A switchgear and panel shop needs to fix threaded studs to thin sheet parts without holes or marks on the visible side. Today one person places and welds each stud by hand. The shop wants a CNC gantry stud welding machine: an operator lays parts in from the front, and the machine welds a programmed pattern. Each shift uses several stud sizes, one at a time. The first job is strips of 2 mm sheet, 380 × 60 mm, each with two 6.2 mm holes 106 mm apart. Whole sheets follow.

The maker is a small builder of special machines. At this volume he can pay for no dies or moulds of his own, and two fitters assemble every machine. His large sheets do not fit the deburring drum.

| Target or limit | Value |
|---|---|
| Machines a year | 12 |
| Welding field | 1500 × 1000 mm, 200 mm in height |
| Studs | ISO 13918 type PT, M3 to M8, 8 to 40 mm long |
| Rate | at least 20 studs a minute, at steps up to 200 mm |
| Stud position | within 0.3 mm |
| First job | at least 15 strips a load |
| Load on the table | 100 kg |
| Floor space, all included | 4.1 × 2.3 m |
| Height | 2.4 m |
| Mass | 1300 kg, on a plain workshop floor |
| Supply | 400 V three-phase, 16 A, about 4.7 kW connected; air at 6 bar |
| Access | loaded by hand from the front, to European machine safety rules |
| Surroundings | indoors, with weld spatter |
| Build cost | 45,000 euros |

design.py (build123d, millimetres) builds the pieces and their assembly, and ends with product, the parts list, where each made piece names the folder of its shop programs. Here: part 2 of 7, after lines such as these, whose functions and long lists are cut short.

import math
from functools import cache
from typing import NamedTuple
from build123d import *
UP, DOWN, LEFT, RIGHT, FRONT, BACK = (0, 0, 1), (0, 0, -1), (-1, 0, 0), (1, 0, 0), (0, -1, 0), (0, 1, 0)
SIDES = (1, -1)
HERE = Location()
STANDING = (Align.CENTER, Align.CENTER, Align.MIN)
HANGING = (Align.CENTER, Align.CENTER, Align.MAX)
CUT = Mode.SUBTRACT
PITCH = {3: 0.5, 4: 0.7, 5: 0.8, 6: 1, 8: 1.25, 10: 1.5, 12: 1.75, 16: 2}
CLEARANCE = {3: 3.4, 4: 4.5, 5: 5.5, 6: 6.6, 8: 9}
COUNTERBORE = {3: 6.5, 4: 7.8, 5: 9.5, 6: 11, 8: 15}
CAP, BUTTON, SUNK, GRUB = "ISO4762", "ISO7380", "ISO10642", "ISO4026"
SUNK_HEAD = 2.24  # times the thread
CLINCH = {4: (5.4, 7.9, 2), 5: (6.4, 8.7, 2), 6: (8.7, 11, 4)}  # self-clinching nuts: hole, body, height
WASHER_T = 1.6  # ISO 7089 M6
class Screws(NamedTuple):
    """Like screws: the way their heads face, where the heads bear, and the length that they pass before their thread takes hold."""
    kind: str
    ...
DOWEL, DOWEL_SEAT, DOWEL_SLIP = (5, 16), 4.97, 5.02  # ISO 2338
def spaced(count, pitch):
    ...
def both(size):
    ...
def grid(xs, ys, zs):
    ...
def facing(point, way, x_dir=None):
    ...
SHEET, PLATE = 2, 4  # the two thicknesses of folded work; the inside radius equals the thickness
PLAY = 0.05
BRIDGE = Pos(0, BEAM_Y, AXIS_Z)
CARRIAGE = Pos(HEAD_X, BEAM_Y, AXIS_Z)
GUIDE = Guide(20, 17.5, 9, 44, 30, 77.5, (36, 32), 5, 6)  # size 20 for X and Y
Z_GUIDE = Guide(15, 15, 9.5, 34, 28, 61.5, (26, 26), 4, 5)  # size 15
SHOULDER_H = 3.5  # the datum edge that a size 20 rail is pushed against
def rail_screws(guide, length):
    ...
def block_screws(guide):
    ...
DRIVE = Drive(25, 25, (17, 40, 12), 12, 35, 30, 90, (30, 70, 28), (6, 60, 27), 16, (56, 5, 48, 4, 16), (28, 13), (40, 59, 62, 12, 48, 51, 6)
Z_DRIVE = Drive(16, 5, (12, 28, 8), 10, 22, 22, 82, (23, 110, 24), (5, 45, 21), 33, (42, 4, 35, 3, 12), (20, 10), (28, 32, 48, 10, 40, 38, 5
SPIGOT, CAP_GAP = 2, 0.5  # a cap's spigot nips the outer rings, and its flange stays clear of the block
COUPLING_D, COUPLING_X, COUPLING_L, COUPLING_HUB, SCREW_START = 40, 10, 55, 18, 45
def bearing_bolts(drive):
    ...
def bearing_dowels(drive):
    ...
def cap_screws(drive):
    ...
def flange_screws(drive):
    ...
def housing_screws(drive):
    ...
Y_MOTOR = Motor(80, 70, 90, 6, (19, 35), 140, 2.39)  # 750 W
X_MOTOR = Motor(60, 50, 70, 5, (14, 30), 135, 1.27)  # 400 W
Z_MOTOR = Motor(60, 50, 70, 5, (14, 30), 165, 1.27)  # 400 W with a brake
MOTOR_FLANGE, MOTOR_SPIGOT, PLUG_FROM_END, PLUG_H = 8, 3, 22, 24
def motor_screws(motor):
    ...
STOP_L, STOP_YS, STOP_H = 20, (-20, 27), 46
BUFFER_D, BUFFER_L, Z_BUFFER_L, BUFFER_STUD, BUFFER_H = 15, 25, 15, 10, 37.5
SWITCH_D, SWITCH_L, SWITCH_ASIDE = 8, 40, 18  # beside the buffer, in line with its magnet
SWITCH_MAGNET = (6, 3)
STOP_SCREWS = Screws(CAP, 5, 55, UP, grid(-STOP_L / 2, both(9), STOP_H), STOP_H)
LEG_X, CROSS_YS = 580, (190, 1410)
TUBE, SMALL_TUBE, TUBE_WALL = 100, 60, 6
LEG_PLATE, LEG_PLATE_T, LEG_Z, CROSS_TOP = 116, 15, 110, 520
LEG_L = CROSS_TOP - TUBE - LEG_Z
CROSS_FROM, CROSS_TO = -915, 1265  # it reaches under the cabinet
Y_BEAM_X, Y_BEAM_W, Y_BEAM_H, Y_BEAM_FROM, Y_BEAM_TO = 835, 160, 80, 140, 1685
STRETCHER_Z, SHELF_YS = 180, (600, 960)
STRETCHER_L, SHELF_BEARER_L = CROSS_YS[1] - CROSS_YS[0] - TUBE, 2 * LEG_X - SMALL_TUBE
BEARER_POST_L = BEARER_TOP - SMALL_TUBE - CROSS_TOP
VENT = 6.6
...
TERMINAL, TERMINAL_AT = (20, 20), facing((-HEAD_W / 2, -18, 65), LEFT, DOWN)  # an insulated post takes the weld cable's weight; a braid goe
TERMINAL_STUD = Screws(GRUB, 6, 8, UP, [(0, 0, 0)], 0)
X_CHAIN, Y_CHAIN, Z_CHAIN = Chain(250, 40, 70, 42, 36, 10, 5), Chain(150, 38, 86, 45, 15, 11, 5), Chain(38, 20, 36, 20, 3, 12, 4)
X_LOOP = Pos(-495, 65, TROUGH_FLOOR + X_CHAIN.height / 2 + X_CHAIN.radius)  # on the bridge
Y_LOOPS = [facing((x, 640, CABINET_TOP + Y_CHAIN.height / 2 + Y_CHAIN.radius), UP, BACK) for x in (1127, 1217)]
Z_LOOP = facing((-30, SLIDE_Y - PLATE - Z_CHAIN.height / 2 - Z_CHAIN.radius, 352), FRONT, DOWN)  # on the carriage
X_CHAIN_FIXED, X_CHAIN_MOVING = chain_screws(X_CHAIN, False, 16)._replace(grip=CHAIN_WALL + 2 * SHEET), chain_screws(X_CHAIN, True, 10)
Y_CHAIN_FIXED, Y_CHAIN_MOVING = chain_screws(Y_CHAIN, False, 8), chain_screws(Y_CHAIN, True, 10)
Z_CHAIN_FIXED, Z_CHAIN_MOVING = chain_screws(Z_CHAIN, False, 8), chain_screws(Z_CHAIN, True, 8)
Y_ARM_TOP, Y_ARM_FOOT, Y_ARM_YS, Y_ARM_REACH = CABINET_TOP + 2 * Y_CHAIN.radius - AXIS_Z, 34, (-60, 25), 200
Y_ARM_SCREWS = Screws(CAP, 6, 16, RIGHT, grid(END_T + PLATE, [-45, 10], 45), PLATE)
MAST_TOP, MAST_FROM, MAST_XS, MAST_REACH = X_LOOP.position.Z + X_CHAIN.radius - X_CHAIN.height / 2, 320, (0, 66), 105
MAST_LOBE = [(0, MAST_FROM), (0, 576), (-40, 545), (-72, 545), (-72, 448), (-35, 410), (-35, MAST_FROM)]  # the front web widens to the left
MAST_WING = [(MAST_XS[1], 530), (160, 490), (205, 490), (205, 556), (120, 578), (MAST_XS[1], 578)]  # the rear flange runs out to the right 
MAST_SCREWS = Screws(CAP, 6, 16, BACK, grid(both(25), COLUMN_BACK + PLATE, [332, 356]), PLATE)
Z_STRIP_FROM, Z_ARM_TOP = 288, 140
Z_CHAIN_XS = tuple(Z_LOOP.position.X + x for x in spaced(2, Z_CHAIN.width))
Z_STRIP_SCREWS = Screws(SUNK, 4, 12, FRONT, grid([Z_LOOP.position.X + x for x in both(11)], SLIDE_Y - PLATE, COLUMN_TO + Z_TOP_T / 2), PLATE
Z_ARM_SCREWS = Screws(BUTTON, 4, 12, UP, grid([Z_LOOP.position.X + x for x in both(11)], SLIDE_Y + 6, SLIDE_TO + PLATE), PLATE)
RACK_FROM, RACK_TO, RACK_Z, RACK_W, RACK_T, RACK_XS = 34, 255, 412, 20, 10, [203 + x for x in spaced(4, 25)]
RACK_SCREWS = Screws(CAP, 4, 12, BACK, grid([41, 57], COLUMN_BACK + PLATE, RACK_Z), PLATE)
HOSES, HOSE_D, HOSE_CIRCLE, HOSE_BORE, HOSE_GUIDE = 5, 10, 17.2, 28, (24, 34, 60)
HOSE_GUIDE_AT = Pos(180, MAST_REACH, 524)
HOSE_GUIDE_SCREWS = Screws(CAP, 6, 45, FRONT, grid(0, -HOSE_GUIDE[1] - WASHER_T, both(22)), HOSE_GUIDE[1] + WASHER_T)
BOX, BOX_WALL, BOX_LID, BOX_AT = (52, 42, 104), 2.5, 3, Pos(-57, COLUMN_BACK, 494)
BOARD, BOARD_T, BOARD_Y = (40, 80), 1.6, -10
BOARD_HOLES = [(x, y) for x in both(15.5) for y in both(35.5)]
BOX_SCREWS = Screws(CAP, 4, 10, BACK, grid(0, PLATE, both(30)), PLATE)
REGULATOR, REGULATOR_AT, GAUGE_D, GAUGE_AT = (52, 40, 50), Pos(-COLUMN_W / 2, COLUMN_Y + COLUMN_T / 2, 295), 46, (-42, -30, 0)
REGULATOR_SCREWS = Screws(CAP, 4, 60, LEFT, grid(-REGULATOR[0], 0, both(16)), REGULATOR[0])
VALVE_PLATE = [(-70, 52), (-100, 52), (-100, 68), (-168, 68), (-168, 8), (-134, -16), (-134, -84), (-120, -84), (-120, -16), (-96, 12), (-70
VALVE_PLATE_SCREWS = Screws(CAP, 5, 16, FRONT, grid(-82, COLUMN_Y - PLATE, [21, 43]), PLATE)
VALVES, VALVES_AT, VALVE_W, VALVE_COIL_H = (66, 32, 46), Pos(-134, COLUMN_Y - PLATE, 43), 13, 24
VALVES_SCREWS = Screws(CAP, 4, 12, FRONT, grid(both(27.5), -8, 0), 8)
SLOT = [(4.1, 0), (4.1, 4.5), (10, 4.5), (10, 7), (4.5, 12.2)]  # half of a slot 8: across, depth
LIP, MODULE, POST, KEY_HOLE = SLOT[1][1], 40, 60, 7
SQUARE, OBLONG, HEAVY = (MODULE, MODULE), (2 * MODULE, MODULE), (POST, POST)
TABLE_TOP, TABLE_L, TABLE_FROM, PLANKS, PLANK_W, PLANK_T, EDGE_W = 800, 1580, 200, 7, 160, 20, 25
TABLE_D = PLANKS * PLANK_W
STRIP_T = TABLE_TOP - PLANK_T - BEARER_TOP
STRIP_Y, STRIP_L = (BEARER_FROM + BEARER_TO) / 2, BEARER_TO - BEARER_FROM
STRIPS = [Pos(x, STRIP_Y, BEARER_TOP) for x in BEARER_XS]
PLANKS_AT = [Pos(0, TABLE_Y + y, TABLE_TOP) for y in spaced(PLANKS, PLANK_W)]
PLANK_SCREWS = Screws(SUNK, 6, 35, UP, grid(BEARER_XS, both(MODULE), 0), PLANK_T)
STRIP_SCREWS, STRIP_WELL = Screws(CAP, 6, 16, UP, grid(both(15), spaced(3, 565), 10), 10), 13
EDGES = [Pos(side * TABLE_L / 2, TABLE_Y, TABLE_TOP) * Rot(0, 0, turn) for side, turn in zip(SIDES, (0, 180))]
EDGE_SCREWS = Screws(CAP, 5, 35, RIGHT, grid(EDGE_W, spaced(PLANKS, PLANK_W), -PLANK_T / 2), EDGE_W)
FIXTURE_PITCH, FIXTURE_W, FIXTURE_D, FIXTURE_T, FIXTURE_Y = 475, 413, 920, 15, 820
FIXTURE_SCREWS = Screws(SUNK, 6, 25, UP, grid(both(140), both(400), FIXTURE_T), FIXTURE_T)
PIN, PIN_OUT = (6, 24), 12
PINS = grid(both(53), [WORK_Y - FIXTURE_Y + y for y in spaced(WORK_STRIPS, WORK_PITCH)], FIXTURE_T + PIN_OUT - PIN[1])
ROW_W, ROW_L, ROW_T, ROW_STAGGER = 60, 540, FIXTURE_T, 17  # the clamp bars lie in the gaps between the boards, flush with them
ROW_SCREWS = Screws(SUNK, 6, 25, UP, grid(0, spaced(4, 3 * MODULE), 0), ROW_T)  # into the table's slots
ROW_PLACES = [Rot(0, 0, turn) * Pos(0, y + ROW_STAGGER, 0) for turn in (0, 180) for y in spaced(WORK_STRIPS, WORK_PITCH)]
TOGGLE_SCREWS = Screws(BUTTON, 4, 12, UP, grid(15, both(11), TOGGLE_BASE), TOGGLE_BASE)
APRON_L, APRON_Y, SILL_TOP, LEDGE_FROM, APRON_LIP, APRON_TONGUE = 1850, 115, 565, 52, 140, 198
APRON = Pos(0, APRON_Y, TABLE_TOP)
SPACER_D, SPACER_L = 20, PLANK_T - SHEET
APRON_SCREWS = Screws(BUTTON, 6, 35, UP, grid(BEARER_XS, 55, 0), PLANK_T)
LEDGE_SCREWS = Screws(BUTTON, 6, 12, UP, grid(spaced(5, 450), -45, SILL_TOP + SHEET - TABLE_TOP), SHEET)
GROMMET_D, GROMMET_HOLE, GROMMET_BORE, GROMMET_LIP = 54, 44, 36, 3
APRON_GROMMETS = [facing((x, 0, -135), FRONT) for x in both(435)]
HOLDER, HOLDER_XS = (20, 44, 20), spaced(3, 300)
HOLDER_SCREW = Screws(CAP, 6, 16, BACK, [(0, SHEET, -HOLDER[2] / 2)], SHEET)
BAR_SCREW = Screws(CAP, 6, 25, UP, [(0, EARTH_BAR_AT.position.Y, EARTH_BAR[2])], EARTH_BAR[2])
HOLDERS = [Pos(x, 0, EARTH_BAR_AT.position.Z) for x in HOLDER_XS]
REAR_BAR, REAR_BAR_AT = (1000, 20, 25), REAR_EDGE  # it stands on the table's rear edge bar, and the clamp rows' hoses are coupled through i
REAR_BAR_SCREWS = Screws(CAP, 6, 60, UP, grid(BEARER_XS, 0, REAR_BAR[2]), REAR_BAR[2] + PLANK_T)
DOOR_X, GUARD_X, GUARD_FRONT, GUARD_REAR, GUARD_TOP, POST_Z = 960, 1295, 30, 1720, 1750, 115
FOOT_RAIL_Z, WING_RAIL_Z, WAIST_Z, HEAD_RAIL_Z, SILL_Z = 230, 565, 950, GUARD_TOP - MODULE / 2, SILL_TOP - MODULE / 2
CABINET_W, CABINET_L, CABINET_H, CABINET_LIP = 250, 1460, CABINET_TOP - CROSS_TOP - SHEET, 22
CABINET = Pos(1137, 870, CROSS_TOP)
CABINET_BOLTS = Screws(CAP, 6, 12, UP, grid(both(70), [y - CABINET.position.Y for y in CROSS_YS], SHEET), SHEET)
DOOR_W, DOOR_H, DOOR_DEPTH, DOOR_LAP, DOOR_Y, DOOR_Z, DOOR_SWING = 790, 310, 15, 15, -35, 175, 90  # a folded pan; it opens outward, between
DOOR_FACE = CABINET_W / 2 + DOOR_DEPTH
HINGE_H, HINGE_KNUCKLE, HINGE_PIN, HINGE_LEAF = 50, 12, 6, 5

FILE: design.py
HINGE_LEAF_SCREWS = Screws(CAP, 5, 10, RIGHT, grid(HINGE_LEAF - HINGE_KNUCKLE / 2, 26, both(16)), HINGE_LEAF)
LATCH_AT, LATCH_D, LATCH_REACH, LATCH_TURN, TONGUE_T = (DOOR_Y + DOOR_W / 2 - 36, DOOR_Z), 22, 36, 90, 3  # a quarter-turn latch with a double-bit key
TONGUE_SCREW = Screws(CAP, 6, 10, LEFT, [(-DOOR_DEPTH - SHEET - TONGUE_T, 0, 0)], TONGUE_T)
Y_HOOD_YS, Y_HOOD_TOP = (420, 685), 430  # over the fixed ends of the Y chains and the cable entry
Y_HOOD_SCREWS = [Screws(BUTTON, 4, 10, (side, 0, 0), grid(side * (CABINET_W / 2 + 2 * SHEET), ys, CABINET_H - 13), 2 * SHEET) for side, ys in zip(SIDES, ([560, 665], [450, 665]))]
CABINET_LID_SCREWS = [Screws(BUTTON, 4, 8, (side, 0, 0), grid(side * (CABINET_W / 2 + SHEET), both(700), CABINET_H - 13), SHEET) for side in SIDES]
CABINET_ENTRIES = {"Cabinet wall": [facing((-CABINET_W / 2, -610, 160), LEFT), facing((60, -CABINET_L / 2, 280), FRONT)], "Cabinet floor": [facing((0, -520, SHEET), UP), facing((20, 670, SHEET), UP)], "Cabinet lid": [facing((Y_LOOPS[0].position.X - CABINET.position.X, 540, CABINET_H + SHEET), UP)]}
GEAR_PLATE, GEAR_PLATE_X, GEAR_PLATE_FOOT = (840, 320), -105, 40
GEAR_PLATE_SCREWS = Screws(CAP, 5, 10, UP, grid(GEAR_PLATE_X + 28, both(405), SHEET + PLATE), PLATE)
# Switchgear: width, height, depth, and where each stands on the plate
GEAR = {"Servo amplifier": ((55, 170, 170), [(y, 175) for y in (-350, -280, -210, -140)]), "Power supply": ((60, 125, 120), [(-60, 175)]), "Line filter": ((50, 150, 80), [(10, 175)]), "Contactor": ((45, 70, 80), [(80, 235), (135, 235)]),
        "Safety relay": ((45, 100, 115), [(195, 220)]), "IO module": ((125, 80, 55), [(300, 235)]), "Circuit breaker": ((54, 85, 70), [(80, 105), (145, 105)]), "Terminal row": ((150, 50, 45), [(290, 105)])}
GEAR_TAB, FAN, FAN_AT, GRILLE_AT, ISOLATOR_AT = 12, 120, (-270, DOOR_Z), (190, DOOR_Z), (425, 250)
FAN_SCREWS = Screws(BUTTON, 4, 10, RIGHT, grid(6, both(FAN / 2 + 7), both(FAN / 2 + 7)), 6)
ISOLATOR_SCREWS = Screws(BUTTON, 4, 10, RIGHT, grid(6, both(24), both(24)), 6)
INLET_AT, INLET_SCREWS = (425, 120), Screws(BUTTON, 4, 10, RIGHT, grid(6, both(30), both(30)), 6)


def gear_screws(name):
    return Screws(CAP, 4, 8, RIGHT, grid(3, 0, both(GEAR[name][0][1] / 2 + GEAR_TAB / 2)), 3)


def gear_places(name):
    return [Pos(GEAR_PLATE_X + PLATE, y, z) for y, z in GEAR[name][1]]


def on_door(at):
    return Pos(DOOR_FACE, *at)


def on_face(at):
    return Pos(CABINET_W / 2, *at)


# ---------------------------------------------------------------- Weld source and air
# The source is set and read at the console; it slides out to the left, behind the low side panel
SOURCE, SOURCE_AT = (440, 420, 222), Pos(0, sum(SHELF_YS) / 2, STRETCHER_Z + SMALL_TUBE / 2)
SOURCE_SCREWS = Screws(CAP, 6, 12, UP, grid(both(SOURCE[0] / 2 + 14), both((SHELF_YS[1] - SHELF_YS[0]) / 2), 4), 4)
VALVE_TERMINAL_AT = Pos(250, CROSS_YS[0], CROSS_TOP)
VALVE_TERMINAL_SCREWS = Screws(CAP, 5, 12, UP, grid(both(80), 0, 6), 6)
# Shut-off, filter and dump valve hang outside the guard, over the cabinet door, with the bowl free
SERVICE_AT, DUMP_AT, SERVICE_PORT, SERVICE_L, DUMP_L = Pos(GUARD_X + MODULE / 2, 720, WAIST_Z), Pos(GUARD_X + MODULE / 2, 900, WAIST_Z), (36, 80), 130, 70
SERVICE_SCREWS, DUMP_SCREWS = (Screws(CAP, 6, 16, RIGHT, grid(6, both(length / 2 + 10), 0), 6) for length in (SERVICE_L, DUMP_L))

# ---------------------------------------------------------------- Protective earth, on bare metal
EARTH_LUG_T, EARTH_LUG_L, EARTH_STUD_FLANGE, TOOTHED_T = 1, 19, 1, 0.7
DOOR_EARTH, FLOOR_EARTH = CABINET * facing((DOOR_FACE - SHEET, -375, 80), LEFT, BACK), CABINET * facing((-20, 400, SHEET), UP, FRONT)
BASE_EARTH, GUARD_EARTH = facing((1200, CROSS_YS[1] + TUBE / 2, 450), BACK, LEFT), facing((GUARD_X - MODULE / 2, 1500, FOOT_RAIL_Z + MODULE / 2), LEFT, UP)
GUARD_EARTH_SCREW = Screws(CAP, 6, 12, UP, [(0, 0, EARTH_LUG_T + TOOTHED_T)], EARTH_LUG_T + TOOTHED_T)


# ================================================================ Features that the pieces share
def block(x, y, z, mode=Mode.ADD):
    """A box. Each size is a width about the origin, or a pair from and to."""
    spans = [sorted(v) if isinstance(v, (tuple, list)) else (-v / 2, v / 2) for v in (x, y, z)]
    with Locations(tuple((a + b) / 2 for a, b in spans)):
        Box(*(b - a for a, b in spans), mode=mode)


def rod(d, points, way, length, mode=Mode.ADD):
    with Locations(*[facing(point, way) for point in points]):
        Cylinder(d / 2, length, align=STANDING, mode=mode)


def hole(d, points, way, depth):
    rod(d, points, way, depth, CUT)


def turned(outline, axis=Axis.Z, mode=Mode.ADD):
    """Revolves an outline of (diameter, place along the axis)."""
    with BuildSketch(Plane.XZ) as half:
        Polygon(*[(d / 2, at) if axis == Axis.Z else (at, d / 2) for d, at in outline], align=None)
    revolve(half.sketch, axis, mode=mode)


def hexagon(across, z, height, mode=Mode.ADD):
    with BuildSketch(Plane.XY.offset(z)) as flats:
        RegularPolygon(across / 2, 6, major_radius=False)
    extrude(flats.sketch, height, mode=mode)


def slab(plane, points, thickness, radius=0, mode=Mode.ADD):
    """Extrudes a polygon along the plane's normal, with its corners rounded."""
    with BuildSketch(plane) as outline:
        Polygon(*points, align=None)
        if radius:
            fillet(outline.vertices(), radius)
    extrude(outline.sketch, thickness, dir=plane.z_dir, mode=mode)


def oblong(x, y):
    (x0, x1), (y0, y1) = [v if isinstance(v, (tuple, list)) else (-v / 2, v / 2) for v in (x, y)]
    return [(x0, y0), (x1, y0), (x1, y1), (x0, y1)]


def spots(screws, frames=(HERE,), own=HERE):
    """Where the screws sit in each of the frames, seen from a piece that stands at own."""
    return [own.inverse() * frame * facing(seat, screws.way) for frame in frames for seat in screws.seats]


def passed(screws, frames=(HERE,), own=HERE, sunk=0):
    """Clearance holes for the screws; sunk is the depth of a counterbore."""
    clear, head = CLEARANCE[screws.size] / 2, SUNK_HEAD * screws.size / 2
    with Locations(*spots(screws, frames, own)):
        Cylinder(clear, screws.grip, align=HANGING, mode=CUT)
        if sunk:
            Cylinder(COUNTERBORE[screws.size] / 2, sunk, align=STANDING, mode=CUT)
        if screws.kind == SUNK:
            Cone(clear, head, head - clear, align=HANGING, mode=CUT)


def tapped(screws, frames=(HERE,), own=HERE, through=0):
    """Tapped holes for the screws: blind, with the tap drill running on, or through a wall of that thickness."""
    pitch = PITCH[screws.size]
    depth = through or math.ceil(screws.length - screws.grip + 1.5 * pitch)
    with Locations(*[spot * Pos(0, 0, -screws.grip) for spot in spots(screws, frames, own)]):
        Cylinder(screws.size / 2, depth, align=HANGING, mode=CUT)
        if not through:
            Cylinder(round(screws.size - pitch + 0.01, 1) / 2, depth + math.ceil(2 * pitch), align=HANGING, mode=CUT)


def dowel_seats(dowels, frames=(HERE,), own=HERE, through=0):
    """Reamed for a press fit: blind, or through a wall of that thickness."""
    with Locations(*spots(dowels, frames, own)):
        Cylinder(DOWEL_SEAT / 2, through or DOWEL[1] / 2 + 2, align=HANGING, mode=CUT)


def dowel_holes(dowels, frames=(HERE,), own=HERE, through=0):
    """Reamed for a slip fit, in the piece that goes on."""
    with Locations(*spots(dowels, frames, own)):
        Cylinder(DOWEL_SLIP / 2, through or DOWEL[1] / 2 + 2, align=STANDING, mode=CUT)


def clinch_seats(screws, frames=(HERE,), own=HERE, sheet=SHEET):
    """Where the nuts sit, on the far face of the sheet that the screws go into."""
    return [spot * Pos(0, 0, -screws.grip - sheet) * Rot(180, 0, 0) for spot in spots(screws, frames, own)]


def clinched(screws, frames=(HERE,), own=HERE, sheet=SHEET):
    with Locations(*clinch_seats(screws, frames, own, sheet)):
        Cylinder(CLINCH[screws.size][0] / 2, sheet, align=HANGING, mode=CUT)


def magnet_seats(places):
    with Locations(*places):
        Cylinder(SWITCH_MAGNET[0] / 2 + PLAY, SWITCH_MAGNET[1], align=HANGING, mode=CUT)


def folded(plane, path, thickness, span, bend=0):
    """Folded sheet along a centre line in the plane, from span[0] to span[1] along the plane's normal. bend: an inside radius other than the thickness."""
    points = [Vector(*p) for p in path]
    ways = [(b - a).normalized() for a, b in zip(points, points[1:])]
    normals = [Vector(-w.Y, w.X) for w in ways]
    mitres = [normals[0], *[(a + b) / (1 + a.dot(b)) for a, b in zip(normals, normals[1:])], normals[-1]]
    left, right = ([p + m * side * thickness / 2 for p, m in zip(points, mitres)] for side in SIDES)
    with BuildSketch(plane.offset(span[0])) as section:
        Polygon(*left, *reversed(right), align=None)
        for k in range(1, len(points) - 1):
            inside, outside = (left[k], right[k]) if ways[k - 1].cross(ways[k]).Z > 0 else (right[k], left[k])
            for corner, radius in ((outside, (bend or thickness) + thickness), (inside, bend or thickness)):
                fillet(section.vertices().sort_by_distance(corner)[0], radius)
    extrude(section.sketch, span[1] - span[0], dir=plane.z_dir)


def tray(width, zs, depth, end_depth=None):
    """A face in the XZ plane with its four edges folded toward +Y; the side flanges run on to close the corners."""
    half, bend, end_depth = SHEET / 2, 2 * SHEET, end_depth or depth
    x, relief = width / 2, bend + SHEET
    folded(Plane.XY, [(half - x, end_depth), (half - x, half), (x - half, half), (x - half, end_depth)], SHEET, (zs[0] + relief, zs[1] - relief))
    folded(Plane.YZ, [(depth, zs[0] + half), (half, zs[0] + half), (half, zs[1] - half), (depth, zs[1] - half)], SHEET, (relief - x, x - relief))
    if depth > 10 * relief:
        for side in SIDES:
            block((side * (x - SHEET), side * x), (relief, end_depth), zs)
        for z in ((zs[0], zs[0] + SHEET), (zs[1] - SHEET, zs[1])):
            block(width - 2 * SHEET - 1, (relief, depth), z)


def steel_tube(plane, width, height, span):
    with BuildSketch(plane.offset(span[0])) as section:
        RectangleRounded(width, height, 2 * TUBE_WALL)
        RectangleRounded(width - 2 * TUBE_WALL, height - 2 * TUBE_WALL, TUBE_WALL, mode=CUT)
    extrude(section.sketch, span[1] - span[0])


def slots(places):
    """Cuts T-slots into the current sketch; each place lies on an edge, with its Y pointing out."""
    with Locations(*places):
        Polygon(*[(x, -depth) for x, depth in SLOT], *[(-x, -depth) for x, depth in reversed(SLOT)], align=None, mode=CUT)


def cores(size):
    return spaced(size[0] // MODULE, MODULE)


@cache
def profile_section(size):
    width, height = size
    with BuildSketch() as section:
        RectangleRounded(width, height, 3)
        slots([Rot(0, 0, turn) * Pos(x, height / 2) for turn in (0, 180) for x in cores(size)] + [Rot(0, 0, turn) * Pos(0, width / 2) for turn in (90, 270)])
        with Locations(*[(x, 0) for x in cores(size)]):
            Circle(5.1 if size == HEAVY else 3.4, mode=CUT)  # the tap drills of M12 and M8
        if size == OBLONG:
            Polygon((-6, -16), (6, -16), (6, -10), (12, -4), (12, 4), (6, 10), (6, 16), (-6, 16), (-6, 10), (-12, 4), (-12, -4), (-6, -10), align=None, mode=CUT)
        if size == HEAVY:
            with PolarLocations(0, 4):
                Polygon((13, 13), (26.5, 13), (26.5, 26.5), (13, 26.5), align=None, mode=CUT)
                Polygon((9, -5), (14.5, -10), (14.5, 10), (9, 5), align=None, mode=CUT)
    return section.sketch


def frame_screws(size, length, ends, xs=None):
    """A button screw in each core: its head sits behind the lips of the slot that the end butts against."""
    return [Screws(BUTTON, 8, 20, (0, 0, end), grid(xs or cores(size), 0, end * (length / 2 + LIP)), LIP) for end in ends]


def profile(size, length, ends=(), along_x=(), along_y=()):
    """A length of slotted profile along Z: tapped ends, and key holes that reach the screws of the rails which meet it."""
    extrude(profile_section(size).moved(Pos(0, 0, -length / 2)), length)
    for screws in frame_screws(size, length, ends):
        tapped(screws, through=20)
    if along_x:
        hole(KEY_HOLE, grid(-size[0] / 2, 0, along_x), RIGHT, size[0])
    if along_y:
        hole(KEY_HOLE, grid(0, -size[1] / 2, along_y), BACK, size[1])


# ================================================================ Base
@cache
def make_leg():
    with BuildPart() as leg:
        steel_tube(Plane.XY, TUBE, TUBE, (0, LEG_L))
        hole(VENT, [(0, -TUBE / 2, LEG_L - TUBE)], BACK, TUBE_WALL)
    return leg.part


@cache
def make_leg_plate():
    with BuildPart() as plate:
        slab(Plane.XY, oblong(LEG_PLATE, LEG_PLATE), LEG_PLATE_T, 10)
        hole(MACHINE_FOOT[2], [(0, 0, 0)], UP, LEG_PLATE_T)
    return plate.part


@cache
def make_cross_beam():
    own = Pos(0, CROSS_YS[0], CROSS_TOP - TUBE / 2)
    with BuildPart() as beam:
        steel_tube(Plane.YZ, TUBE, TUBE, (CROSS_FROM, CROSS_TO))
        tapped(CABINET_BOLTS, [CABINET], own, TUBE_WALL)
        tapped(VALVE_TERMINAL_SCREWS, [VALVE_TERMINAL_AT], own, TUBE_WALL)
    return beam.part


@cache
def make_y_beam():
    with BuildPart() as beam:
        steel_tube(Plane.YZ, Y_BEAM_W, Y_BEAM_H, (0, Y_BEAM_TO - Y_BEAM_FROM))
    return beam.part


def vented_tube(length):
    steel_tube(Plane.YZ, SMALL_TUBE, SMALL_TUBE, (-length / 2, length / 2))
    hole(VENT, [(0, 0, -SMALL_TUBE / 2)], UP, TUBE_WALL)


@cache
def make_stretcher():
    with BuildPart() as tube:
        vented_tube(STRETCHER_L)
    return tube.part


@cache
def make_shelf_bearer():
    with BuildPart() as tube:
        vented_tube(SHELF_BEARER_L)
        tapped(SOURCE_SCREWS, [SOURCE_AT], Pos(0, SHELF_YS[0], STRETCHER_Z), TUBE_WALL)
    return tube.part


@cache
def make_bearer_post():
    with BuildPart() as tube:
        vented_tube(BEARER_POST_L)
    return tube.part


BEARER = Pos(0, 0, -SMALL_TUBE / 2) * Rot(0, 0, 90)


@cache
def make_table_bearer():
    with BuildPart() as tube:
        steel_tube(Plane.YZ, SMALL_TUBE, SMALL_TUBE, (-STRIP_L / 2, STRIP_L / 2))
        tapped(STRIP_SCREWS, own=BEARER, through=TUBE_WALL)
    return tube.part


@cache
def make_rail_seat():
    with BuildPart() as seat:
        block(RISER_L, RISER_W, (-RISER_H, 0))
        block(Y_RAIL_L, (GUIDE.rail_w / 2, RISER_W / 2), (0, SHOULDER_H))
        tapped(rail_screws(GUIDE, Y_RAIL_L))
        tapped(STOP_SCREWS, Y_STOPS)
    return seat.part


@cache
def make_drive_pad():
    with BuildPart() as pad:
        block(DRIVE_PAD, PAD_W, (-RISER_H, -DRIVE.bed))
        tapped(BRACKET_SCREWS, through=PAD_T)
        tapped(bearing_bolts(DRIVE), [Pos(DRIVE.first, 0, 0)], through=PAD_T)
        dowel_seats(BRACKET_DOWELS, through=PAD_T)
        dowel_seats(bearing_dowels(DRIVE), [Pos(DRIVE.first, 0, 0)], through=PAD_T)
    return pad.part


@cache
def make_tail_pad():
    with BuildPart() as pad:
        block(TAIL_PAD, PAD_W, (-RISER_H, -DRIVE.bed))
        tapped(bearing_bolts(DRIVE), through=PAD_T)
        dowel_seats(bearing_dowels(DRIVE), through=PAD_T)
    return pad.part


# ================================================================ Screw drives
def bearing_frames(drive, tail):
    return [Pos(drive.first, 0, 0), Pos(tail, 0, 0) * Rot(0, 0, 180)]


def lead_in(d, x, way):
    """The chamfer at the mouth of a seat along X."""
    turned([(0, x), (d + 1, x), (d, x + way * 0.5), (0, x + way * 0.5)], Axis.X, CUT)


def bearing_block(drive):
    length, width, height = drive.block
    bore, outside, wide = drive.bearing
    slab(Plane.YZ, oblong(width, (-drive.bed, height)), length, 2)
    hole(outside, [(0, 0, 0)], RIGHT, SPIGOT + 2 * wide)
    hole(outside - 5, [(0, 0, 0)], RIGHT, length)
    lead_in(outside, 0, 1)
    passed(bearing_bolts(drive), sunk=height)
    dowel_holes(bearing_dowels(drive))
    tapped(cap_screws(drive))


@cache
def make_bearing_block():
    with BuildPart() as housing:
        bearing_block(DRIVE)
    return housing.part


@cache
def make_z_bearing_block():
    length = Z_DRIVE.block[0]
    with BuildPart() as housing:
        bearing_block(Z_DRIVE)
        hole(5, [(0, Z_STOP_ACROSS, Z_STOP_H)], RIGHT, length)  # buffer
        hole(SWITCH_D, [(0, -Z_STOP_ACROSS, Z_STOP_H)], RIGHT, length)
    return housing.part


def cap_outline(drive):
    d, thick = drive.cap[:2]
    bore, spigot, rear = drive.bearing[1] - 5, drive.bearing[1] - 0.1, -CAP_GAP - thick
    return [(bore, SPIGOT), (spigot - 0.6, SPIGOT), (spigot, SPIGOT - 0.3), (spigot, -CAP_GAP), (d, -CAP_GAP), (d, rear + 0.5), (d - 1, rear), (bore, rear)]


@cache
def make_bearing_cap():
    with BuildPart() as cap:
        turned(cap_outline(DRIVE), Axis.X)
        passed(cap_screws(DRIVE))
    return cap.part


@cache
def make_z_bearing_cap():
    with BuildPart() as cap:
        turned(cap_outline(Z_DRIVE), Axis.X)
        passed(cap_screws(Z_DRIVE))
    return cap.part


def nut_housing(drive):
    length, width, depth = drive.housing[:3]
    slab(Plane.YZ.offset(-length / 2), oblong(width, (-depth, drive.top)), length, 2)
    hole(drive.nut[0], [(-length / 2, 0, 0)], RIGHT, length)
    lead_in(drive.nut[0], -length / 2, 1)
    tapped(flange_screws(drive))
    tapped(housing_screws(drive))


@cache
def make_nut_housing():
    with BuildPart() as housing:
        nut_housing(DRIVE)
    return housing.part


@cache
def make_z_nut_housing():
    with BuildPart() as housing:
        nut_housing(Z_DRIVE)
    return housing.part


@cache
def make_motor_bracket():
    with BuildPart() as bracket:
        block((0, BRACKET_T), BRACKET_W, BRACKET_W)
        block((BRACKET_T, BRACKET_FOOT), BRACKET_W, (-DRIVE.bed, BRACKET_FOOT_T - DRIVE.bed))
        hole(Y_MOTOR.pilot, [(0, 0, 0)], RIGHT, MOTOR_SPIGOT + 1)
        hole(COUPLING_D + 4, [(0, 0, 0)], RIGHT, BRACKET_T)
        lead_in(Y_MOTOR.pilot, 0, 1)
        tapped(motor_screws(Y_MOTOR))
        passed(BRACKET_SCREWS)
        dowel_holes(BRACKET_DOWELS, through=BRACKET_FOOT_T)
    return bracket.part


@cache
def make_stop_block():
    """Alike from both faces, so that it can be turned round with the switch toward the screw."""
    with BuildPart() as stop:
        slab(Plane.YZ.offset(-STOP_L), oblong(STOP_YS, (0, STOP_H)), STOP_L, 1)
        hole(5, [(0, 0, BUFFER_H)], LEFT, STOP_L)
        hole(SWITCH_D, [(0, SWITCH_ASIDE, BUFFER_H)], LEFT, STOP_L)
        passed(STOP_SCREWS)
    return stop.part


# ================================================================ Bridge
@cache
def make_bridge_foot():
    with BuildPart() as foot:
        slab(Plane.XY, oblong((FOOT_FROM - UPRIGHT_X, FOOT_TO - UPRIGHT_X), FOOT_L), FOOT_T, 3)
        passed(block_screws(GUIDE), FOOT_BLOCKS, sunk=FOOT_T)
        passed(housing_screws(DRIVE), [FOOT_NUT], sunk=FOOT_T)
        passed(FOOT_SCREWS, sunk=FOOT_T)
        dowel_seats(FOOT_DOWELS, through=FOOT_T)
        magnet_seats(FOOT_MAGNETS)
    return foot.part


@cache
def make_upright():
    half = [(UPRIGHT_W / 2, FOOT_T), (SEAT_W / 2, FOOT_T + UPRIGHT_H)]
    with BuildPart() as upright:
        slab(Plane.YZ.offset(-UPRIGHT_T / 2), half + [(-y, z) for y, z in reversed(half)], UPRIGHT_T, 2)
        for screws in (FOOT_SCREWS, SEAT_SCREWS, *LEG_COVER_SCREWS):
            tapped(screws)
        dowel_holes(FOOT_DOWELS)
        dowel_seats(SEAT_DOWELS)
    return upright.part


@cache
def make_leg_cheek():
    """Two cheeks and two bands are welded to a sleeve, which slides down over the upright."""
    with BuildPart() as cheek:
        with BuildSketch(Plane.YZ.offset(UPRIGHT_T / 2)) as outline:
            Polygon(*LEG_COVER, *[(-y, z) for y, z in reversed(LEG_COVER)], align=None)
            for k, radius in ((1, LEG_COVER_BEND + SHEET), (2, LEG_COVER_BEND), (3, LEG_COVER_BEND + SHEET)):
                y, z = LEG_COVER[k]
                fillet([outline.vertices().sort_by_distance((at, z))[0] for at in both(y)], radius)
        extrude(outline.sketch, SHEET)
        passed(LEG_COVER_SCREWS[0])
    return cheek.part


@cache
def make_leg_band():
    (y0, z0), *corners, (y1, z1) = LEG_COVER
    half = SHEET / 2
    with BuildPart() as band:
        folded(Plane.YZ, [(y0 - half, z0), *[(y - half, z - half) for y, z in corners], (y1, z1 - half)], SHEET, both(-UPRIGHT_T / 2), LEG_COVER_BEND)
    return band.part


@cache
def make_beam_seat():
    with BuildPart() as seat:
        slab(Plane.XY.offset(-SEAT_T), oblong(SEAT_L, SEAT_W), SEAT_T, 4)
        passed(SEAT_SCREWS, own=Pos(0, 0, SEAT_TOP), sunk=SEAT_T)
        passed(BEAM_SCREWS, own=Pos(0, 0, SEAT_TOP))
        dowel_holes(SEAT_DOWELS, own=Pos(0, 0, SEAT_TOP), through=SEAT_T)
        dowel_seats(BEAM_DOWELS, own=Pos(0, 0, SEAT_TOP), through=SEAT_T)
    return seat.part


def under_the_beam(screws, front):
    """The seats' screws, in the beam's own sizes: those in front of the tube, or those under it."""
    seats = [tuple(spot.position) for spot in spots(screws, BRIDGE_LEGS, BRIDGE)]
    return screws._replace(seats=[seat for seat in seats if (seat[1] < DRIVE.bed) == front])


@cache
def make_beam():
    bearings = [X_DRIVE * frame for frame in bearing_frames(DRIVE, X_TAIL)]
    with BuildPart() as beam:
        block(BEAM_L, (DRIVE.bed, BEAM_D), BEAM_H)
        block(BEAM_L, (DRIVE.bed + BEAM_FRONT, BEAM_D - BEAM_WALL), BEAM_H - 2 * BEAM_WALL, CUT)
        for screws in RAIL_BAR_SCREWS:
            tapped(screws, through=BEAM_FRONT)
        tapped(bearing_bolts(DRIVE), bearings, through=BEAM_FRONT)
        dowel_seats(bearing_dowels(DRIVE), bearings, through=BEAM_FRONT)
        tapped(under_the_beam(BEAM_SCREWS, False), through=BEAM_WALL)
        dowel_holes(BEAM_DOWELS, BRIDGE_LEGS, BRIDGE, BEAM_WALL)
        dowel_seats(END_DOWELS, BEAM_ENDS[:1])
        tapped(X_CHAIN_FIXED, [X_LOOP], through=BEAM_WALL)
        for screws, end in zip(END_SCREWS, BEAM_ENDS):
            tapped(screws, [end])
    return beam.part


def rail_bar(side):
    k = SIDES.index(side)
    block(INNER_L, (0, DRIVE.bed), (side * (BEAM_H / 2 - RAIL_BAR_H), side * BEAM_H / 2))
    passed(RAIL_BAR_SCREWS[k], sunk=RAIL_BAR_SCREWS[k].seats[0][1])
    tapped(rail_screws(GUIDE, X_RAIL_L), [X_RAILS[k]])


@cache
def make_upper_rail_bar():
    with BuildPart() as bar:
        rail_bar(1)
        tapped(STOP_SCREWS, X_STOPS)
        tapped(HOOD_SCREWS)
    return bar.part


@cache
def make_lower_rail_bar():
    with BuildPart() as bar:
        rail_bar(-1)
        block(INNER_L, (-SHOULDER_H, 0), (-BEAM_H / 2, X_SHOULDER_Z))
        tapped(under_the_beam(BEAM_SCREWS, True))
    return bar.part


def end_plate(side):
    k = SIDES.index(side)
    slab(Plane.YZ, oblong((END_FRONT, END_BACK), (-BEAM_H / 2, BEAM_H / 2 + END_PROUD)), side * END_T, 4)
    passed(END_SCREWS[k])
    passed(COVER_SCREWS[k])


@cache
def make_motor_end_plate():
    with BuildPart() as plate:
        end_plate(1)
        hole(X_MOTOR.pilot, [(0, 0, 0)], RIGHT, END_T)
        lead_in(X_MOTOR.pilot, END_T, -1)
        tapped(motor_screws(X_MOTOR), [X_DRIVE], BEAM_ENDS[0])
        tapped(Y_ARM_SCREWS)
        dowel_holes(END_DOWELS, through=END_T)
    return plate.part


@cache
def make_end_plate():
    with BuildPart() as plate:
        end_plate(-1)
    return plate.part

@cache
def make_beam_cover():
    own = Pos(0, COVER_Y, 0)
    with BuildPart() as cover:
        tray(COVER_L, (COVER_FROM, COVER_TO), COVER_LIP, COVER_TAB)
        for screws, end in zip(COVER_SCREWS, BEAM_ENDS):
            clinched(screws, [end], own)
    return cover.part


def hood_holes(top):
    hole(HOOD_HOLE, [(spot.position.X, spot.position.Y, top) for spot in spots(HOOD_SCREWS) + spots(X_CHAIN_FIXED, [X_LOOP])], DOWN, SHEET)


@cache
def make_beam_hood():
    """Covers the upper rail."""
    top, front = BEAM_H / 2 + SHEET / 2, COVER_Y + SHEET / 2
    with BuildPart() as hood:
        folded(Plane.YZ, [(front, HOOD_FROM), (front, top), (BEAM_D, top)], SHEET, (-INNER_L / 2, INNER_L / 2))
        hood_holes(BEAM_H / 2 + SHEET)
    return hood.part


@cache
def make_chain_trough():
    """The lower run of the X chain lies between its walls."""
    front, rear, floor, top = TROUGH_YS[0] + SHEET / 2, TROUGH_YS[1] - SHEET / 2, TROUGH_FLOOR - SHEET / 2, TROUGH_FLOOR - SHEET + TROUGH_H
    with BuildPart() as trough:
        folded(Plane.YZ, [(front, top), (front, floor), (rear, floor), (rear, top)], SHEET, (-TROUGH_L / 2, TROUGH_L / 2))
        hood_holes(TROUGH_FLOOR)
    return trough.part


@cache
def make_y_chain_arm():
    x, top = END_T + PLATE / 2, Y_ARM_TOP - PLATE / 2
    with BuildPart() as arm:
        folded(Plane.XZ, [(x, Y_ARM_FOOT), (x, top), (Y_ARM_REACH, top)], PLATE, (-Y_ARM_YS[1], -Y_ARM_YS[0]))
        passed(Y_ARM_SCREWS)
        clinched(Y_CHAIN_MOVING, Y_LOOPS, BRIDGE * BEAM_ENDS[0], PLATE)
    return arm.part


# ================================================================ Carriage and Z unit
@cache
def make_saddle():
    with BuildPart() as saddle:
        slab(Plane.XZ.offset(GUIDE.height), oblong(SADDLE_L, SADDLE_H), SADDLE_T, 3)
        passed(block_screws(GUIDE), X_BLOCKS, sunk=SADDLE_T)
        passed(housing_screws(DRIVE), [X_NUT], sunk=SADDLE_T)
        tapped(BAR_SCREWS, through=SADDLE_T)
        hole(BAR_DOWEL_SLIP, [(x, SADDLE_Y, z) for x, _, z in BAR_DOWELS.seats], BACK, SADDLE_T)
        magnet_seats(SADDLE_MAGNETS)
    return saddle.part


@cache
def make_carriage_bar():
    own = Pos(0, SADDLE_Y, BAR_ZS[0])
    with BuildPart() as bar:
        slab(Plane.XZ, oblong(BAR_L, BAR_H), BAR_D, 1)
        passed(BAR_SCREWS, own=own)
        tapped(COLUMN_SCREWS, own=own, through=BAR_D)
        hole(DOWEL_SEAT, [(x, 0, 0) for x, _, _ in BAR_DOWELS.seats[::2]], FRONT, BAR_D)
    return bar.part


@cache
def make_column():
    wide, narrow = COLUMN_WIDE / 2, COLUMN_W / 2
    half = [(wide, COLUMN_FROM), (wide, COLUMN_STEP), (narrow, COLUMN_STEP), (narrow, COLUMN_TO)]
    with BuildPart() as column:
        slab(Plane.XZ.offset(-COLUMN_BACK), half + [(-x, z) for x, z in reversed(half)], COLUMN_T, 7)
        passed(COLUMN_SCREWS, sunk=COLUMN_T)
        hole(COUNTERBORE[BAR_SCREWS.size], BAR_SCREWS.seats, FRONT, BAR_SCREWS.size + 1)
        hole(BAR_DOWEL_SLIP, [(x, COLUMN_BACK, z) for x, _, z in BAR_DOWELS.seats], FRONT, COLUMN_T)
        tapped(rail_screws(Z_GUIDE, Z_RAIL_L), Z_RAILS)
        tapped(bearing_bolts(Z_DRIVE), [Z_SCREW * frame for frame in bearing_frames(Z_DRIVE, Z_TAIL)])
        dowel_seats(bearing_dowels(Z_DRIVE), [Z_SCREW * frame for frame in bearing_frames(Z_DRIVE, Z_TAIL)], through=COLUMN_T)
        tapped(Z_TOP_SCREWS)
        dowel_seats(Z_TOP_DOWELS)
        tapped(MAST_SCREWS, through=COLUMN_T)
        tapped(REGULATOR_SCREWS, [REGULATOR_AT])
        tapped(VALVE_PLATE_SCREWS, through=COLUMN_T)
    return column.part


@cache
def make_z_motor_plate():
    own = Pos(0, Z_AXIS_Y, Z_MOTOR_Z)
    with BuildPart() as plate:
        slab(Plane.XY, oblong(COLUMN_W, (SLIDE_Y - Z_AXIS_Y, COLUMN_BACK - Z_AXIS_Y)), -Z_TOP_T, 4)
        with Locations((0, 0, 0)):
            CounterSinkHole(Z_MOTOR.pilot / 2, Z_MOTOR.pilot / 2 + 0.5, Z_TOP_T, 90)
        tapped(motor_screws(Z_MOTOR), [Z_SCREW], own, Z_TOP_T)
        passed(Z_TOP_SCREWS, own=own)
        dowel_holes(Z_TOP_DOWELS, own=own, through=Z_TOP_T)
        tapped(Z_STRIP_SCREWS, own=own)
    return plate.part


@cache
def make_z_slide():
    with BuildPart() as slide:
        slab(Plane.XZ.offset(-SLIDE_BACK), oblong(SLIDE_W, (SLIDE_FROM, SLIDE_TO)), SLIDE_T, 2)
        block(SLIDE_TROUGH, (SLIDE_BACK, Z_AXIS_Y - Z_DRIVE.top), (SLIDE_FROM, SLIDE_TO), CUT)
        passed(block_screws(Z_GUIDE), Z_BLOCKS, sunk=SLIDE_T)
        passed(housing_screws(Z_DRIVE), [Z_NUT], sunk=SLIDE_T)
        tapped(AIR_SCREWS)
        tapped(Z_ARM_SCREWS)
        magnet_seats(SLIDE_MAGNETS)
    return slide.part


MAST_ORIGIN = Pos(0, COLUMN_BACK, MAST_FROM)


@cache
def make_chain_mast():
    """Takes the X chain's moving end; the junction box, the hose guide and the hose rack hang on it."""
    top, rear, low = MAST_TOP - MAST_FROM - PLATE / 2, MAST_REACH - COLUMN_BACK, MAST_WING[0][1] - MAST_FROM
    with BuildPart() as mast:
        folded(Plane.YZ, [(PLATE / 2, 0), (PLATE / 2, top), (rear + PLATE / 2, top), (rear + PLATE / 2, low)], PLATE, MAST_XS)
        for y, outline in ((0, MAST_LOBE), (rear, MAST_WING)):
            slab(Plane.XZ.offset(-y), [(x, z - MAST_FROM) for x, z in outline], -PLATE)
        fillet([edge for edge in mast.edges().filter_by(Axis.Y) if not MAST_XS[0] - 1 < edge.center().X < MAST_XS[1] + 1], 8)
        passed(MAST_SCREWS, own=MAST_ORIGIN)
        passed(RACK_SCREWS, own=MAST_ORIGIN)
        passed(BOX_SCREWS, [BOX_AT], MAST_ORIGIN)
        clinched(HOSE_GUIDE_SCREWS, [HOSE_GUIDE_AT], MAST_ORIGIN, PLATE)
        clinched(X_CHAIN_MOVING, [BRIDGE * X_LOOP], CARRIAGE * MAST_ORIGIN, PLATE)
    return mast.part


Z_STRIP_ORIGIN, Z_ARM_ORIGIN = Pos(0, SLIDE_Y, Z_STRIP_FROM), Pos(0, SLIDE_Y, SLIDE_TO)


@cache
def make_z_chain_strip():
    with BuildPart() as strip:
        slab(Plane.XZ, oblong(Z_CHAIN_XS, (0, Z_MOTOR_Z - Z_STRIP_FROM)), PLATE, 2)
        passed(Z_STRIP_SCREWS, own=Z_STRIP_ORIGIN)
        tapped(Z_CHAIN_FIXED, [Z_LOOP], Z_STRIP_ORIGIN, PLATE)
    return strip.part


@cache
def make_z_chain_arm():
    y = -2 * Z_CHAIN.radius - PLATE / 2
    with BuildPart() as arm:
        folded(Plane.YZ, [(12, PLATE / 2), (y, PLATE / 2), (y, Z_ARM_TOP - SLIDE_TO)], PLATE, Z_CHAIN_XS)
        passed(Z_ARM_SCREWS, own=Z_ARM_ORIGIN)
        tapped(Z_CHAIN_MOVING, [Z_LOOP], Z_ARM_ORIGIN, PLATE)
    return arm.part


RACK_ORIGIN = Pos(0, COLUMN_BACK - RACK_W / 2, RACK_Z)


@cache
def make_hose_rack():
    with BuildPart() as rack:
        block((RACK_FROM, RACK_TO), RACK_W, RACK_T)
        hole(12, grid(RACK_XS, 0, -RACK_T / 2), UP, RACK_T)
        tapped(RACK_SCREWS, own=RACK_ORIGIN)
    return rack.part


@cache
def make_hose_guide():
    width, depth, height = HOSE_GUIDE
    with BuildPart() as guide:
        slab(Plane.YZ.offset(-width / 2), oblong((-depth, 0), height), width, 2)
        hole(HOSE_BORE, [(-width / 2, -depth / 2, 0)], RIGHT, width)
        passed(HOSE_GUIDE_SCREWS)
    return guide.part


@cache
def make_valve_plate():
    with BuildPart() as plate:
        slab(Plane.XZ.offset(-COLUMN_Y), VALVE_PLATE, PLATE, 3)
        passed(VALVE_PLATE_SCREWS)
        tapped(VALVES_SCREWS, [VALVES_AT], through=PLATE)
    return plate.part


@cache
def make_head_board():
    with BuildPart() as board:
        block(*BOARD, (0, BOARD_T))
        hole(3.2, [(x, y, 0) for x, y in BOARD_HOLES], UP, BOARD_T)
    return board.part


# ================================================================ Welding head
@cache
def make_insulator():
    """Two separate sets of screws, so that no metal runs from the head to the slide."""
    with BuildPart() as plate:
        slab(Plane.XZ.offset(-HEAD_W / 2 - INSULATOR_T), oblong(AIR_TABLE_W, (0, HEAD_H)), INSULATOR_T, 3)
        passed(INSULATOR_SCREWS, own=HEAD_ON_SLIDE)
        passed(HEAD_SCREWS, sunk=INSULATOR_T)
    return plate.part


YOKE_ORIGIN = Pos(0, STUD_Y, AIR_TABLE_FROM)


@cache
def make_yoke():
    """Of laminate, so that the earthing cylinders are insulated from the slide."""
    rear, out, gap, throat = AIR_Y + 10 - STUD_Y, YOKE_W / 2, YOKE_GAP / 2, HEAD_W / 2
    half = [(out, rear), (out, -YOKE_NOSE), (gap, -YOKE_NOSE), (gap, throat)]
    with BuildPart() as yoke:
        slab(Plane.XY, half + [(-x, y) for x, y in reversed(half)], -YOKE_T, 7)
        hole(12, grid(both(FEELER_X), 0, 0), DOWN, YOKE_T)
        passed(YOKE_SCREWS, own=YOKE_ORIGIN)
    return yoke.part


@cache
def make_head_body():
    with BuildPart() as body:
        block(HEAD_W, HEAD_W, (0, HEAD_H))
        turned([(0, 0), (BUSH[1] + 1, 0), (BUSH[1], 0.5), (BUSH[1], 2 * BUSH[2]), (HEAD_THROAT, 2 * BUSH[2]), (HEAD_THROAT, ARMATURE_Z), (MAGNET_ROOM, ARMATURE_Z), (MAGNET_ROOM, HEAD_H), (0, HEAD_H)], mode=CUT)
        for screws in (NOSE_SCREWS, LID_SCREWS, HEAD_SCREWS):
            tapped(screws)
        tapped(TERMINAL_STUD, [TERMINAL_AT])
    return body.part


@cache
def nose_outline():
    """From the side. In front of the body its top falls away square to the feed tube."""
    side, brow, (_, step), (_, foot) = HEAD_W / 2, 1.5 - HEAD_W / 2, *NOSE_STEPS
    drop = (NOSE_FRONT - brow) * math.tan(math.radians(FEED_ANGLE))
    with BuildSketch(Plane.YZ) as outline:
        Polygon((side, 0), (brow, 0), (NOSE_FRONT, drop), (NOSE_FRONT, step), (NOSE_TIP, foot), (NOSE_BACK, foot), (NOSE_BACK, -NOSE_T), (side, -NOSE_T), align=None)
        fillet(outline.vertices().sort_by_distance((NOSE_BACK, -NOSE_T))[0], NOSE_ROOT)
        fillet(outline.vertices().group_by(Axis.Y)[0], 4)
    return outline.sketch


@cache
def make_nose_plate():
    """Keeps the ball bushes in, holds the feed tube, and shields the piston's slot from spatter."""
    foot = NOSE_STEPS[-1][1]
    with BuildPart() as nose:
        extrude(nose_outline(), HEAD_W / 2, both=True)
        for (width, _), top in zip(NOSE_STEPS, (-NOSE_T, NOSE_STEPS[0][1])):
            for side in SIDES:
                block((side * width / 2, side * HEAD_W), (NOSE_FRONT, 0), (foot, top), CUT)
        with BuildSketch(Plane.XZ.offset(-NOSE_SLOT_FLOOR)):
            with Locations((0, (NOSE_SLOT_TOP + foot) / 2)):
                SlotCenterToCenter(NOSE_SLOT_TOP - foot, NOSE_SLOT, rotation=90)
        extrude(amount=NOSE_SLOT_FLOOR - NOSE_BACK, mode=CUT)
        hole(HEAD_THROAT, [(0, 0, 0)], DOWN, NOSE_T)
        hole(DOWEL_SEAT, [(*GUIDE_PIN_AT, 0)], DOWN, NOSE_T)
        passed(NOSE_SCREWS)
        with Locations(FEED):
            Cylinder(FEED_D / 2 + PLAY, FEED_L, align=STANDING, mode=CUT)
        hole(FEED_SCREW.size, [tuple(FEED_LOCK)], RIGHT, HEAD_W / 2)
    return nose.part


@cache
def make_head_lid():
    with BuildPart() as lid:
        slab(Plane.XY, oblong(HEAD_W, HEAD_W), LID_T, 2)
        hole(KNOB_THREAD, [(0, 0, 0)], UP, LID_T)
        hole(LEAD_HOLE, [(*MAGNET_LEAD, 0)], UP, LID_T)
        for screws in (LID_SCREWS, MAGNET_SCREWS):
            passed(screws, own=Pos(0, 0, HEAD_H))
        hole(KNOB_LOCK.size, [(0, 0, LID_T / 2)], FRONT, HEAD_W / 2)
    return lid.part


def threaded_end(d, pitch, tip, shoulder):
    """Outline of a male thread from its tip to a shoulder, with its lead-in and relief."""
    way, root = math.copysign(1, shoulder - tip), d - 1.4 * pitch
    neck = shoulder - way * RELIEF * pitch
    return [(root, tip), (d, tip + way * 0.7 * pitch), (d, neck), (root, neck), (root, shoulder)]


@cache
def make_piston():
    low, high, width = PISTON_SLOT
    with BuildPart() as piston:
        turned([(PISTON_BORE, PISTON_FROM), *threaded_end(PISTON_THREAD, 1, PISTON_FROM, PISTON_FROM + THREAD_L), (PISTON_D, PISTON_FROM + THREAD_L), (PISTON_D, ARMATURE_Z),
                *reversed(threaded_end(PISTON_THREAD, 1, PISTON_TO, ARMATURE_Z)), (PISTON_BORE, PISTON_TO)])
        hole(10, [(0, 0, PISTON_TO)], DOWN, PUSH_NOSE + 1)  # M10 x 1 for the push cylinder
        hole(THROAT, [(0, 0, PISTON_FROM)], UP, high - PISTON_FROM)
        hole(LOCK_BOLT + 0.1, [(0, 0, LOCK_Z)], BACK, PISTON_D)
        with BuildSketch(Plane.XZ):
            with Locations((0, (low + high) / 2)):
                RectangleRounded(width, high - low, SLOT_CUTTER / 2)
        extrude(amount=PISTON_D, mode=CUT)
    return piston.part


@cache
def make_pin_holder():
    """Runs with play in the piston's drilled bore, on the end of the push rod; the lock bolt drops in behind it."""
    low, high = PIN_HOLDER_FROM, PIN_HOLDER_TO
    with BuildPart() as holder:
        turned([(0, low), (PIN_HOLDER_D - 1, low), (PIN_HOLDER_D, low + 0.5), (PIN_HOLDER_D, high), (0, high)])
        for z, way in ((low, DOWN), (high, UP)):
            tapped(Screws(GRUB, PUSH_ROD, PUSH_THREAD_L, way, [(0, 0, z)], 0))
        hole(TOMMY, [(0, -PISTON_D / 2, (low + high) / 2)], BACK, PISTON_D)
    return holder.part


@cache
def make_push_pin():
    """Its length sets how far the stud stands out of the chuck."""
    with BuildPart() as pin:
        turned([(0, PUSH_TIP), (PUSH_PIN_D - 0.6, PUSH_TIP), (PUSH_PIN_D, PUSH_TIP + 0.3), (PUSH_PIN_D, PIN_HOLDER_FROM),
                *reversed(threaded_end(PUSH_ROD, PITCH[PUSH_ROD], PIN_HOLDER_FROM + PUSH_THREAD_L, PIN_HOLDER_FROM)), (0, PIN_HOLDER_FROM + PUSH_THREAD_L)])
        hole(TOMMY, [(0, -PUSH_PIN_D, PUSH_TIP + 5)], BACK, 2 * PUSH_PIN_D)
    return pin.part


@cache
def make_armature():
    """A plunger with a conical pole; its rim runs in the sleeve and takes the flux back, and the spring sits in its pocket."""
    top = POLE_FOOT + POLE_CONE
    with BuildPart() as plunger:
        turned([(PISTON_THREAD, 0), (ARMATURE_D, 0), (ARMATURE_D, ARMATURE_RIM), (POLE_D, ARMATURE_RIM), (POLE_D, POLE_FOOT), (POLE_D - 2 * POLE_CONE, top), (MAGNET_BORE, top), (MAGNET_BORE, ARMATURE_T), (PISTON_THREAD, ARMATURE_T)])
        hole(3, grid(both(10), 0, 0), UP, ARMATURE_T)  # for a pin spanner
    return plunger.part


@cache
def make_lift_magnet():
    """Core and yoke. With 1530 ampere-turns it pulls with 68 N over the working gap of 4, against 40 N of spring and weight."""
    with BuildPart() as core:
        turned([(MAGNET_BORE, POLE_Z + POLE_CONE + 0.5), (POLE_D - 1, POLE_Z + 0.5), (POLE_D, POLE_Z + 0.5), (POLE_D, COIL_TOP), (MAGNET_D, COIL_TOP), (MAGNET_D, HEAD_H), (MAGNET_BORE, HEAD_H)])
        hole(LEAD_HOLE, [(*MAGNET_LEAD, HEAD_H)], DOWN, MAGNET_YOKE)
        tapped(MAGNET_SCREWS, through=MAGNET_YOKE)
    return core.part


@cache
def make_magnet_sleeve():
    with BuildPart() as sleeve:
        turned([(SLEEVE_BORE, ARMATURE_Z), (MAGNET_D - 1, ARMATURE_Z), (MAGNET_D, ARMATURE_Z + 0.5), (MAGNET_D, COIL_TOP), (SLEEVE_BORE, COIL_TOP)])
    return sleeve.part


@cache
def make_spring_knob():
    neck, top = KNOB_NECK - KNOB_FROM, KNOB_TO - KNOB_FROM
    with BuildPart() as knob:
        turned([(KNOB_BORE, 0), *threaded_end(KNOB_THREAD, 1.5, 0, neck), (KNOB_D, neck), (KNOB_D, top - 4), (KNOB_D - 8, top), (KNOB_BORE, top)])
    return knob.part


@cache
def make_weld_spring():
    with BuildPart() as spring:
        Cylinder(SPRING_D / 2, SPRING_L, align=STANDING)
        Cylinder(SPRING_D / 2 - SPRING_WIRE, SPRING_L, align=STANDING, mode=CUT)
    return spring.part


@cache
def make_current_clamp():
    """Brings the weld current to the piston below the ball bushes, keeps the slot facing the feed tube, and carries the lock cylinder."""
    with BuildPart() as clamp:
        slab(Plane.XY.offset(CLAMP_Z), oblong(CLAMP_XS, CLAMP_YS), CLAMP_T, 2)
        hole(PISTON_D, [(0, 0, CLAMP_Z)], UP, CLAMP_T)
        hole(GUIDE_PIN_HOLE, [(*GUIDE_PIN_AT, CLAMP_Z)], UP, CLAMP_T)
        block((0, CLAMP_XS[1]), CLAMP_SLIT, (CLAMP_Z, CLAMP_Z + CLAMP_T), CUT)
        passed(CLAMP_SCREW)
        tapped(CLAMP_SCREW, through=-CLAMP_YS[0])
        tapped(LUG_SCREW)
        hole(LOCK_THREAD - 1, [(0, 0, LOCK_Z)], BACK, CLAMP_YS[1])
        hole(LOCK_THREAD, [(0, LOCK_FROM - 1, LOCK_Z)], BACK, CLAMP_YS[1])  # M10 x 1
    return clamp.part


@cache
def make_feed_tube():
    with BuildPart() as tube:
        rod(FEED_D, [(0, 0, -FEED_D)], UP, FEED_L + FEED_D)
        hole(FEED_BORE, [(0, 0, -FEED_D)], UP, FEED_L + FEED_D)
        split(bisect_by=Plane((0, 0, 0), z_dir=Vector(UP).rotate(Axis.X, FEED_BEVEL)))
    return tube.part


@cache
def make_chuck():
    jaw, cone = CHUCK_JAW - CHUCK_L, CHUCK_JAW + CHUCK_CONE - CHUCK_L
    with BuildPart() as chuck:
        turned([(CHUCK_MOUTH, 0), (CHUCK_COLLAR, 0), (CHUCK_COLLAR, -CHUCK_COLLAR_T), (CHUCK_D, -CHUCK_COLLAR_T), (CHUCK_D, -CHUCK_SHANK), (CHUCK_TIP, -CHUCK_L),
                (CHUCK_GRIP, -CHUCK_L), (CHUCK_GRIP, jaw), (CHUCK_BORE, cone), (CHUCK_BORE, -CHUCK_COLLAR_T)])
        block(CHUCK_SLIT, CHUCK_COLLAR, (-CHUCK_L, CHUCK_SLIT_L - CHUCK_L), CUT)
        block(CHUCK_COLLAR, CHUCK_SLIT, (-CHUCK_L, CHUCK_SLIT_L - CHUCK_L), CUT)
    return chuck.part


@cache
def make_chuck_nut():
    with BuildPart() as nut:
        hexagon(CHUCK_NUT_AF, -CHUCK_NUT_FLOOR, CHUCK_NUT_L)
        hole(CHUCK_D + 0.2, [(0, 0, 0)], DOWN, CHUCK_NUT_FLOOR)
        hole(PISTON_THREAD - 1, [(0, 0, 0)], UP, CHUCK_NUT_L)
        hole(PISTON_THREAD, [(0, 0, 2)], UP, CHUCK_NUT_L)  # M14 x 1
    return nut.part


# ================================================================ Table, fixture and apron
@cache
def make_table_insulator():
    own = STRIPS[1]
    with BuildPart() as strip:
        slab(Plane.XY, oblong(SMALL_TUBE, STRIP_L), STRIP_T, 3)
        passed(STRIP_SCREWS)
        hole(STRIP_WELL, [(x, y, z - WASHER_T) for x, y, z in STRIP_SCREWS.seats], UP, STRIP_T)
        for screws, frames in ((PLANK_SCREWS, PLANKS_AT), (APRON_SCREWS, [APRON]), (REAR_BAR_SCREWS, [REAR_BAR_AT])):
            tapped(screws, frames, own, STRIP_T)
    return strip.part


@cache
def plank_section():
    with BuildSketch() as section:
        Rectangle(PLANK_W, PLANK_T, align=(Align.CENTER, Align.MAX))
        slots([Pos(y, 0) for y in spaced(PLANK_W // MODULE, MODULE)])
    return section.sketch


@cache
def make_table_plank():
    with BuildPart() as plank:
        extrude(Plane.YZ * plank_section(), TABLE_L / 2, both=True)
        passed(PLANK_SCREWS)
        tapped(EDGE_SCREWS, EDGES, PLANKS_AT[PLANKS // 2])
    return plank.part


@cache
def make_table_edge():
    with BuildPart() as edge:
        block((0, EDGE_W), TABLE_D, (-PLANK_T, 0))
        passed(EDGE_SCREWS)
    return edge.part


@cache
def make_fixture_board():
    with BuildPart() as board:
        slab(Plane.XY, oblong(FIXTURE_W, FIXTURE_D), FIXTURE_T, 3)
        passed(FIXTURE_SCREWS)
        hole(PIN[0], [(x, y, 0) for x, y, _ in PINS], UP, FIXTURE_T)
    return board.part


@cache
def make_clamp_bar():
    with BuildPart() as bar:
        block(ROW_W, ROW_L, (-ROW_T, 0))
        passed(ROW_SCREWS)
        tapped(TOGGLE_SCREWS, ROW_PLACES, through=ROW_T)
    return bar.part


def grommet_holes(places, own=HERE):
    with Locations(*[own.inverse() * place for place in places]):
        Cylinder(GROMMET_HOLE / 2, SHEET, align=HANGING, mode=CUT)


@cache
def make_apron():
    half, ledge = SHEET / 2, SILL_TOP + SHEET / 2 - TABLE_TOP
    with BuildPart() as apron:
        folded(Plane.YZ, [(LEDGE_FROM - APRON_Y, ledge), (half, ledge), (half, -half), (APRON_LIP - APRON_Y, -half)], SHEET, (-APRON_L / 2, APRON_L / 2))
        block(TABLE_L + 2 * EDGE_W, (APRON_LIP - APRON_Y, APRON_TONGUE - APRON_Y), (-SHEET, 0))
        passed(APRON_SCREWS)
        passed(LEDGE_SCREWS)
        passed(HOLDER_SCREW, HOLDERS)
        grommet_holes(APRON_GROMMETS)
    return apron.part

@cache
def make_apron_spacer():
    with BuildPart() as spacer:
        turned([(CLEARANCE[6], 0), (SPACER_D, 0), (SPACER_D, SPACER_L - 0.5), (SPACER_D - 1, SPACER_L), (CLEARANCE[6], SPACER_L)])
    return spacer.part


@cache
def make_bar_holder():
    with BuildPart() as holder:
        block(HOLDER[0], (-HOLDER[1], 0), (-HOLDER[2], 0))
        tapped(HOLDER_SCREW)
        tapped(BAR_SCREW, through=HOLDER[2])
    return holder.part
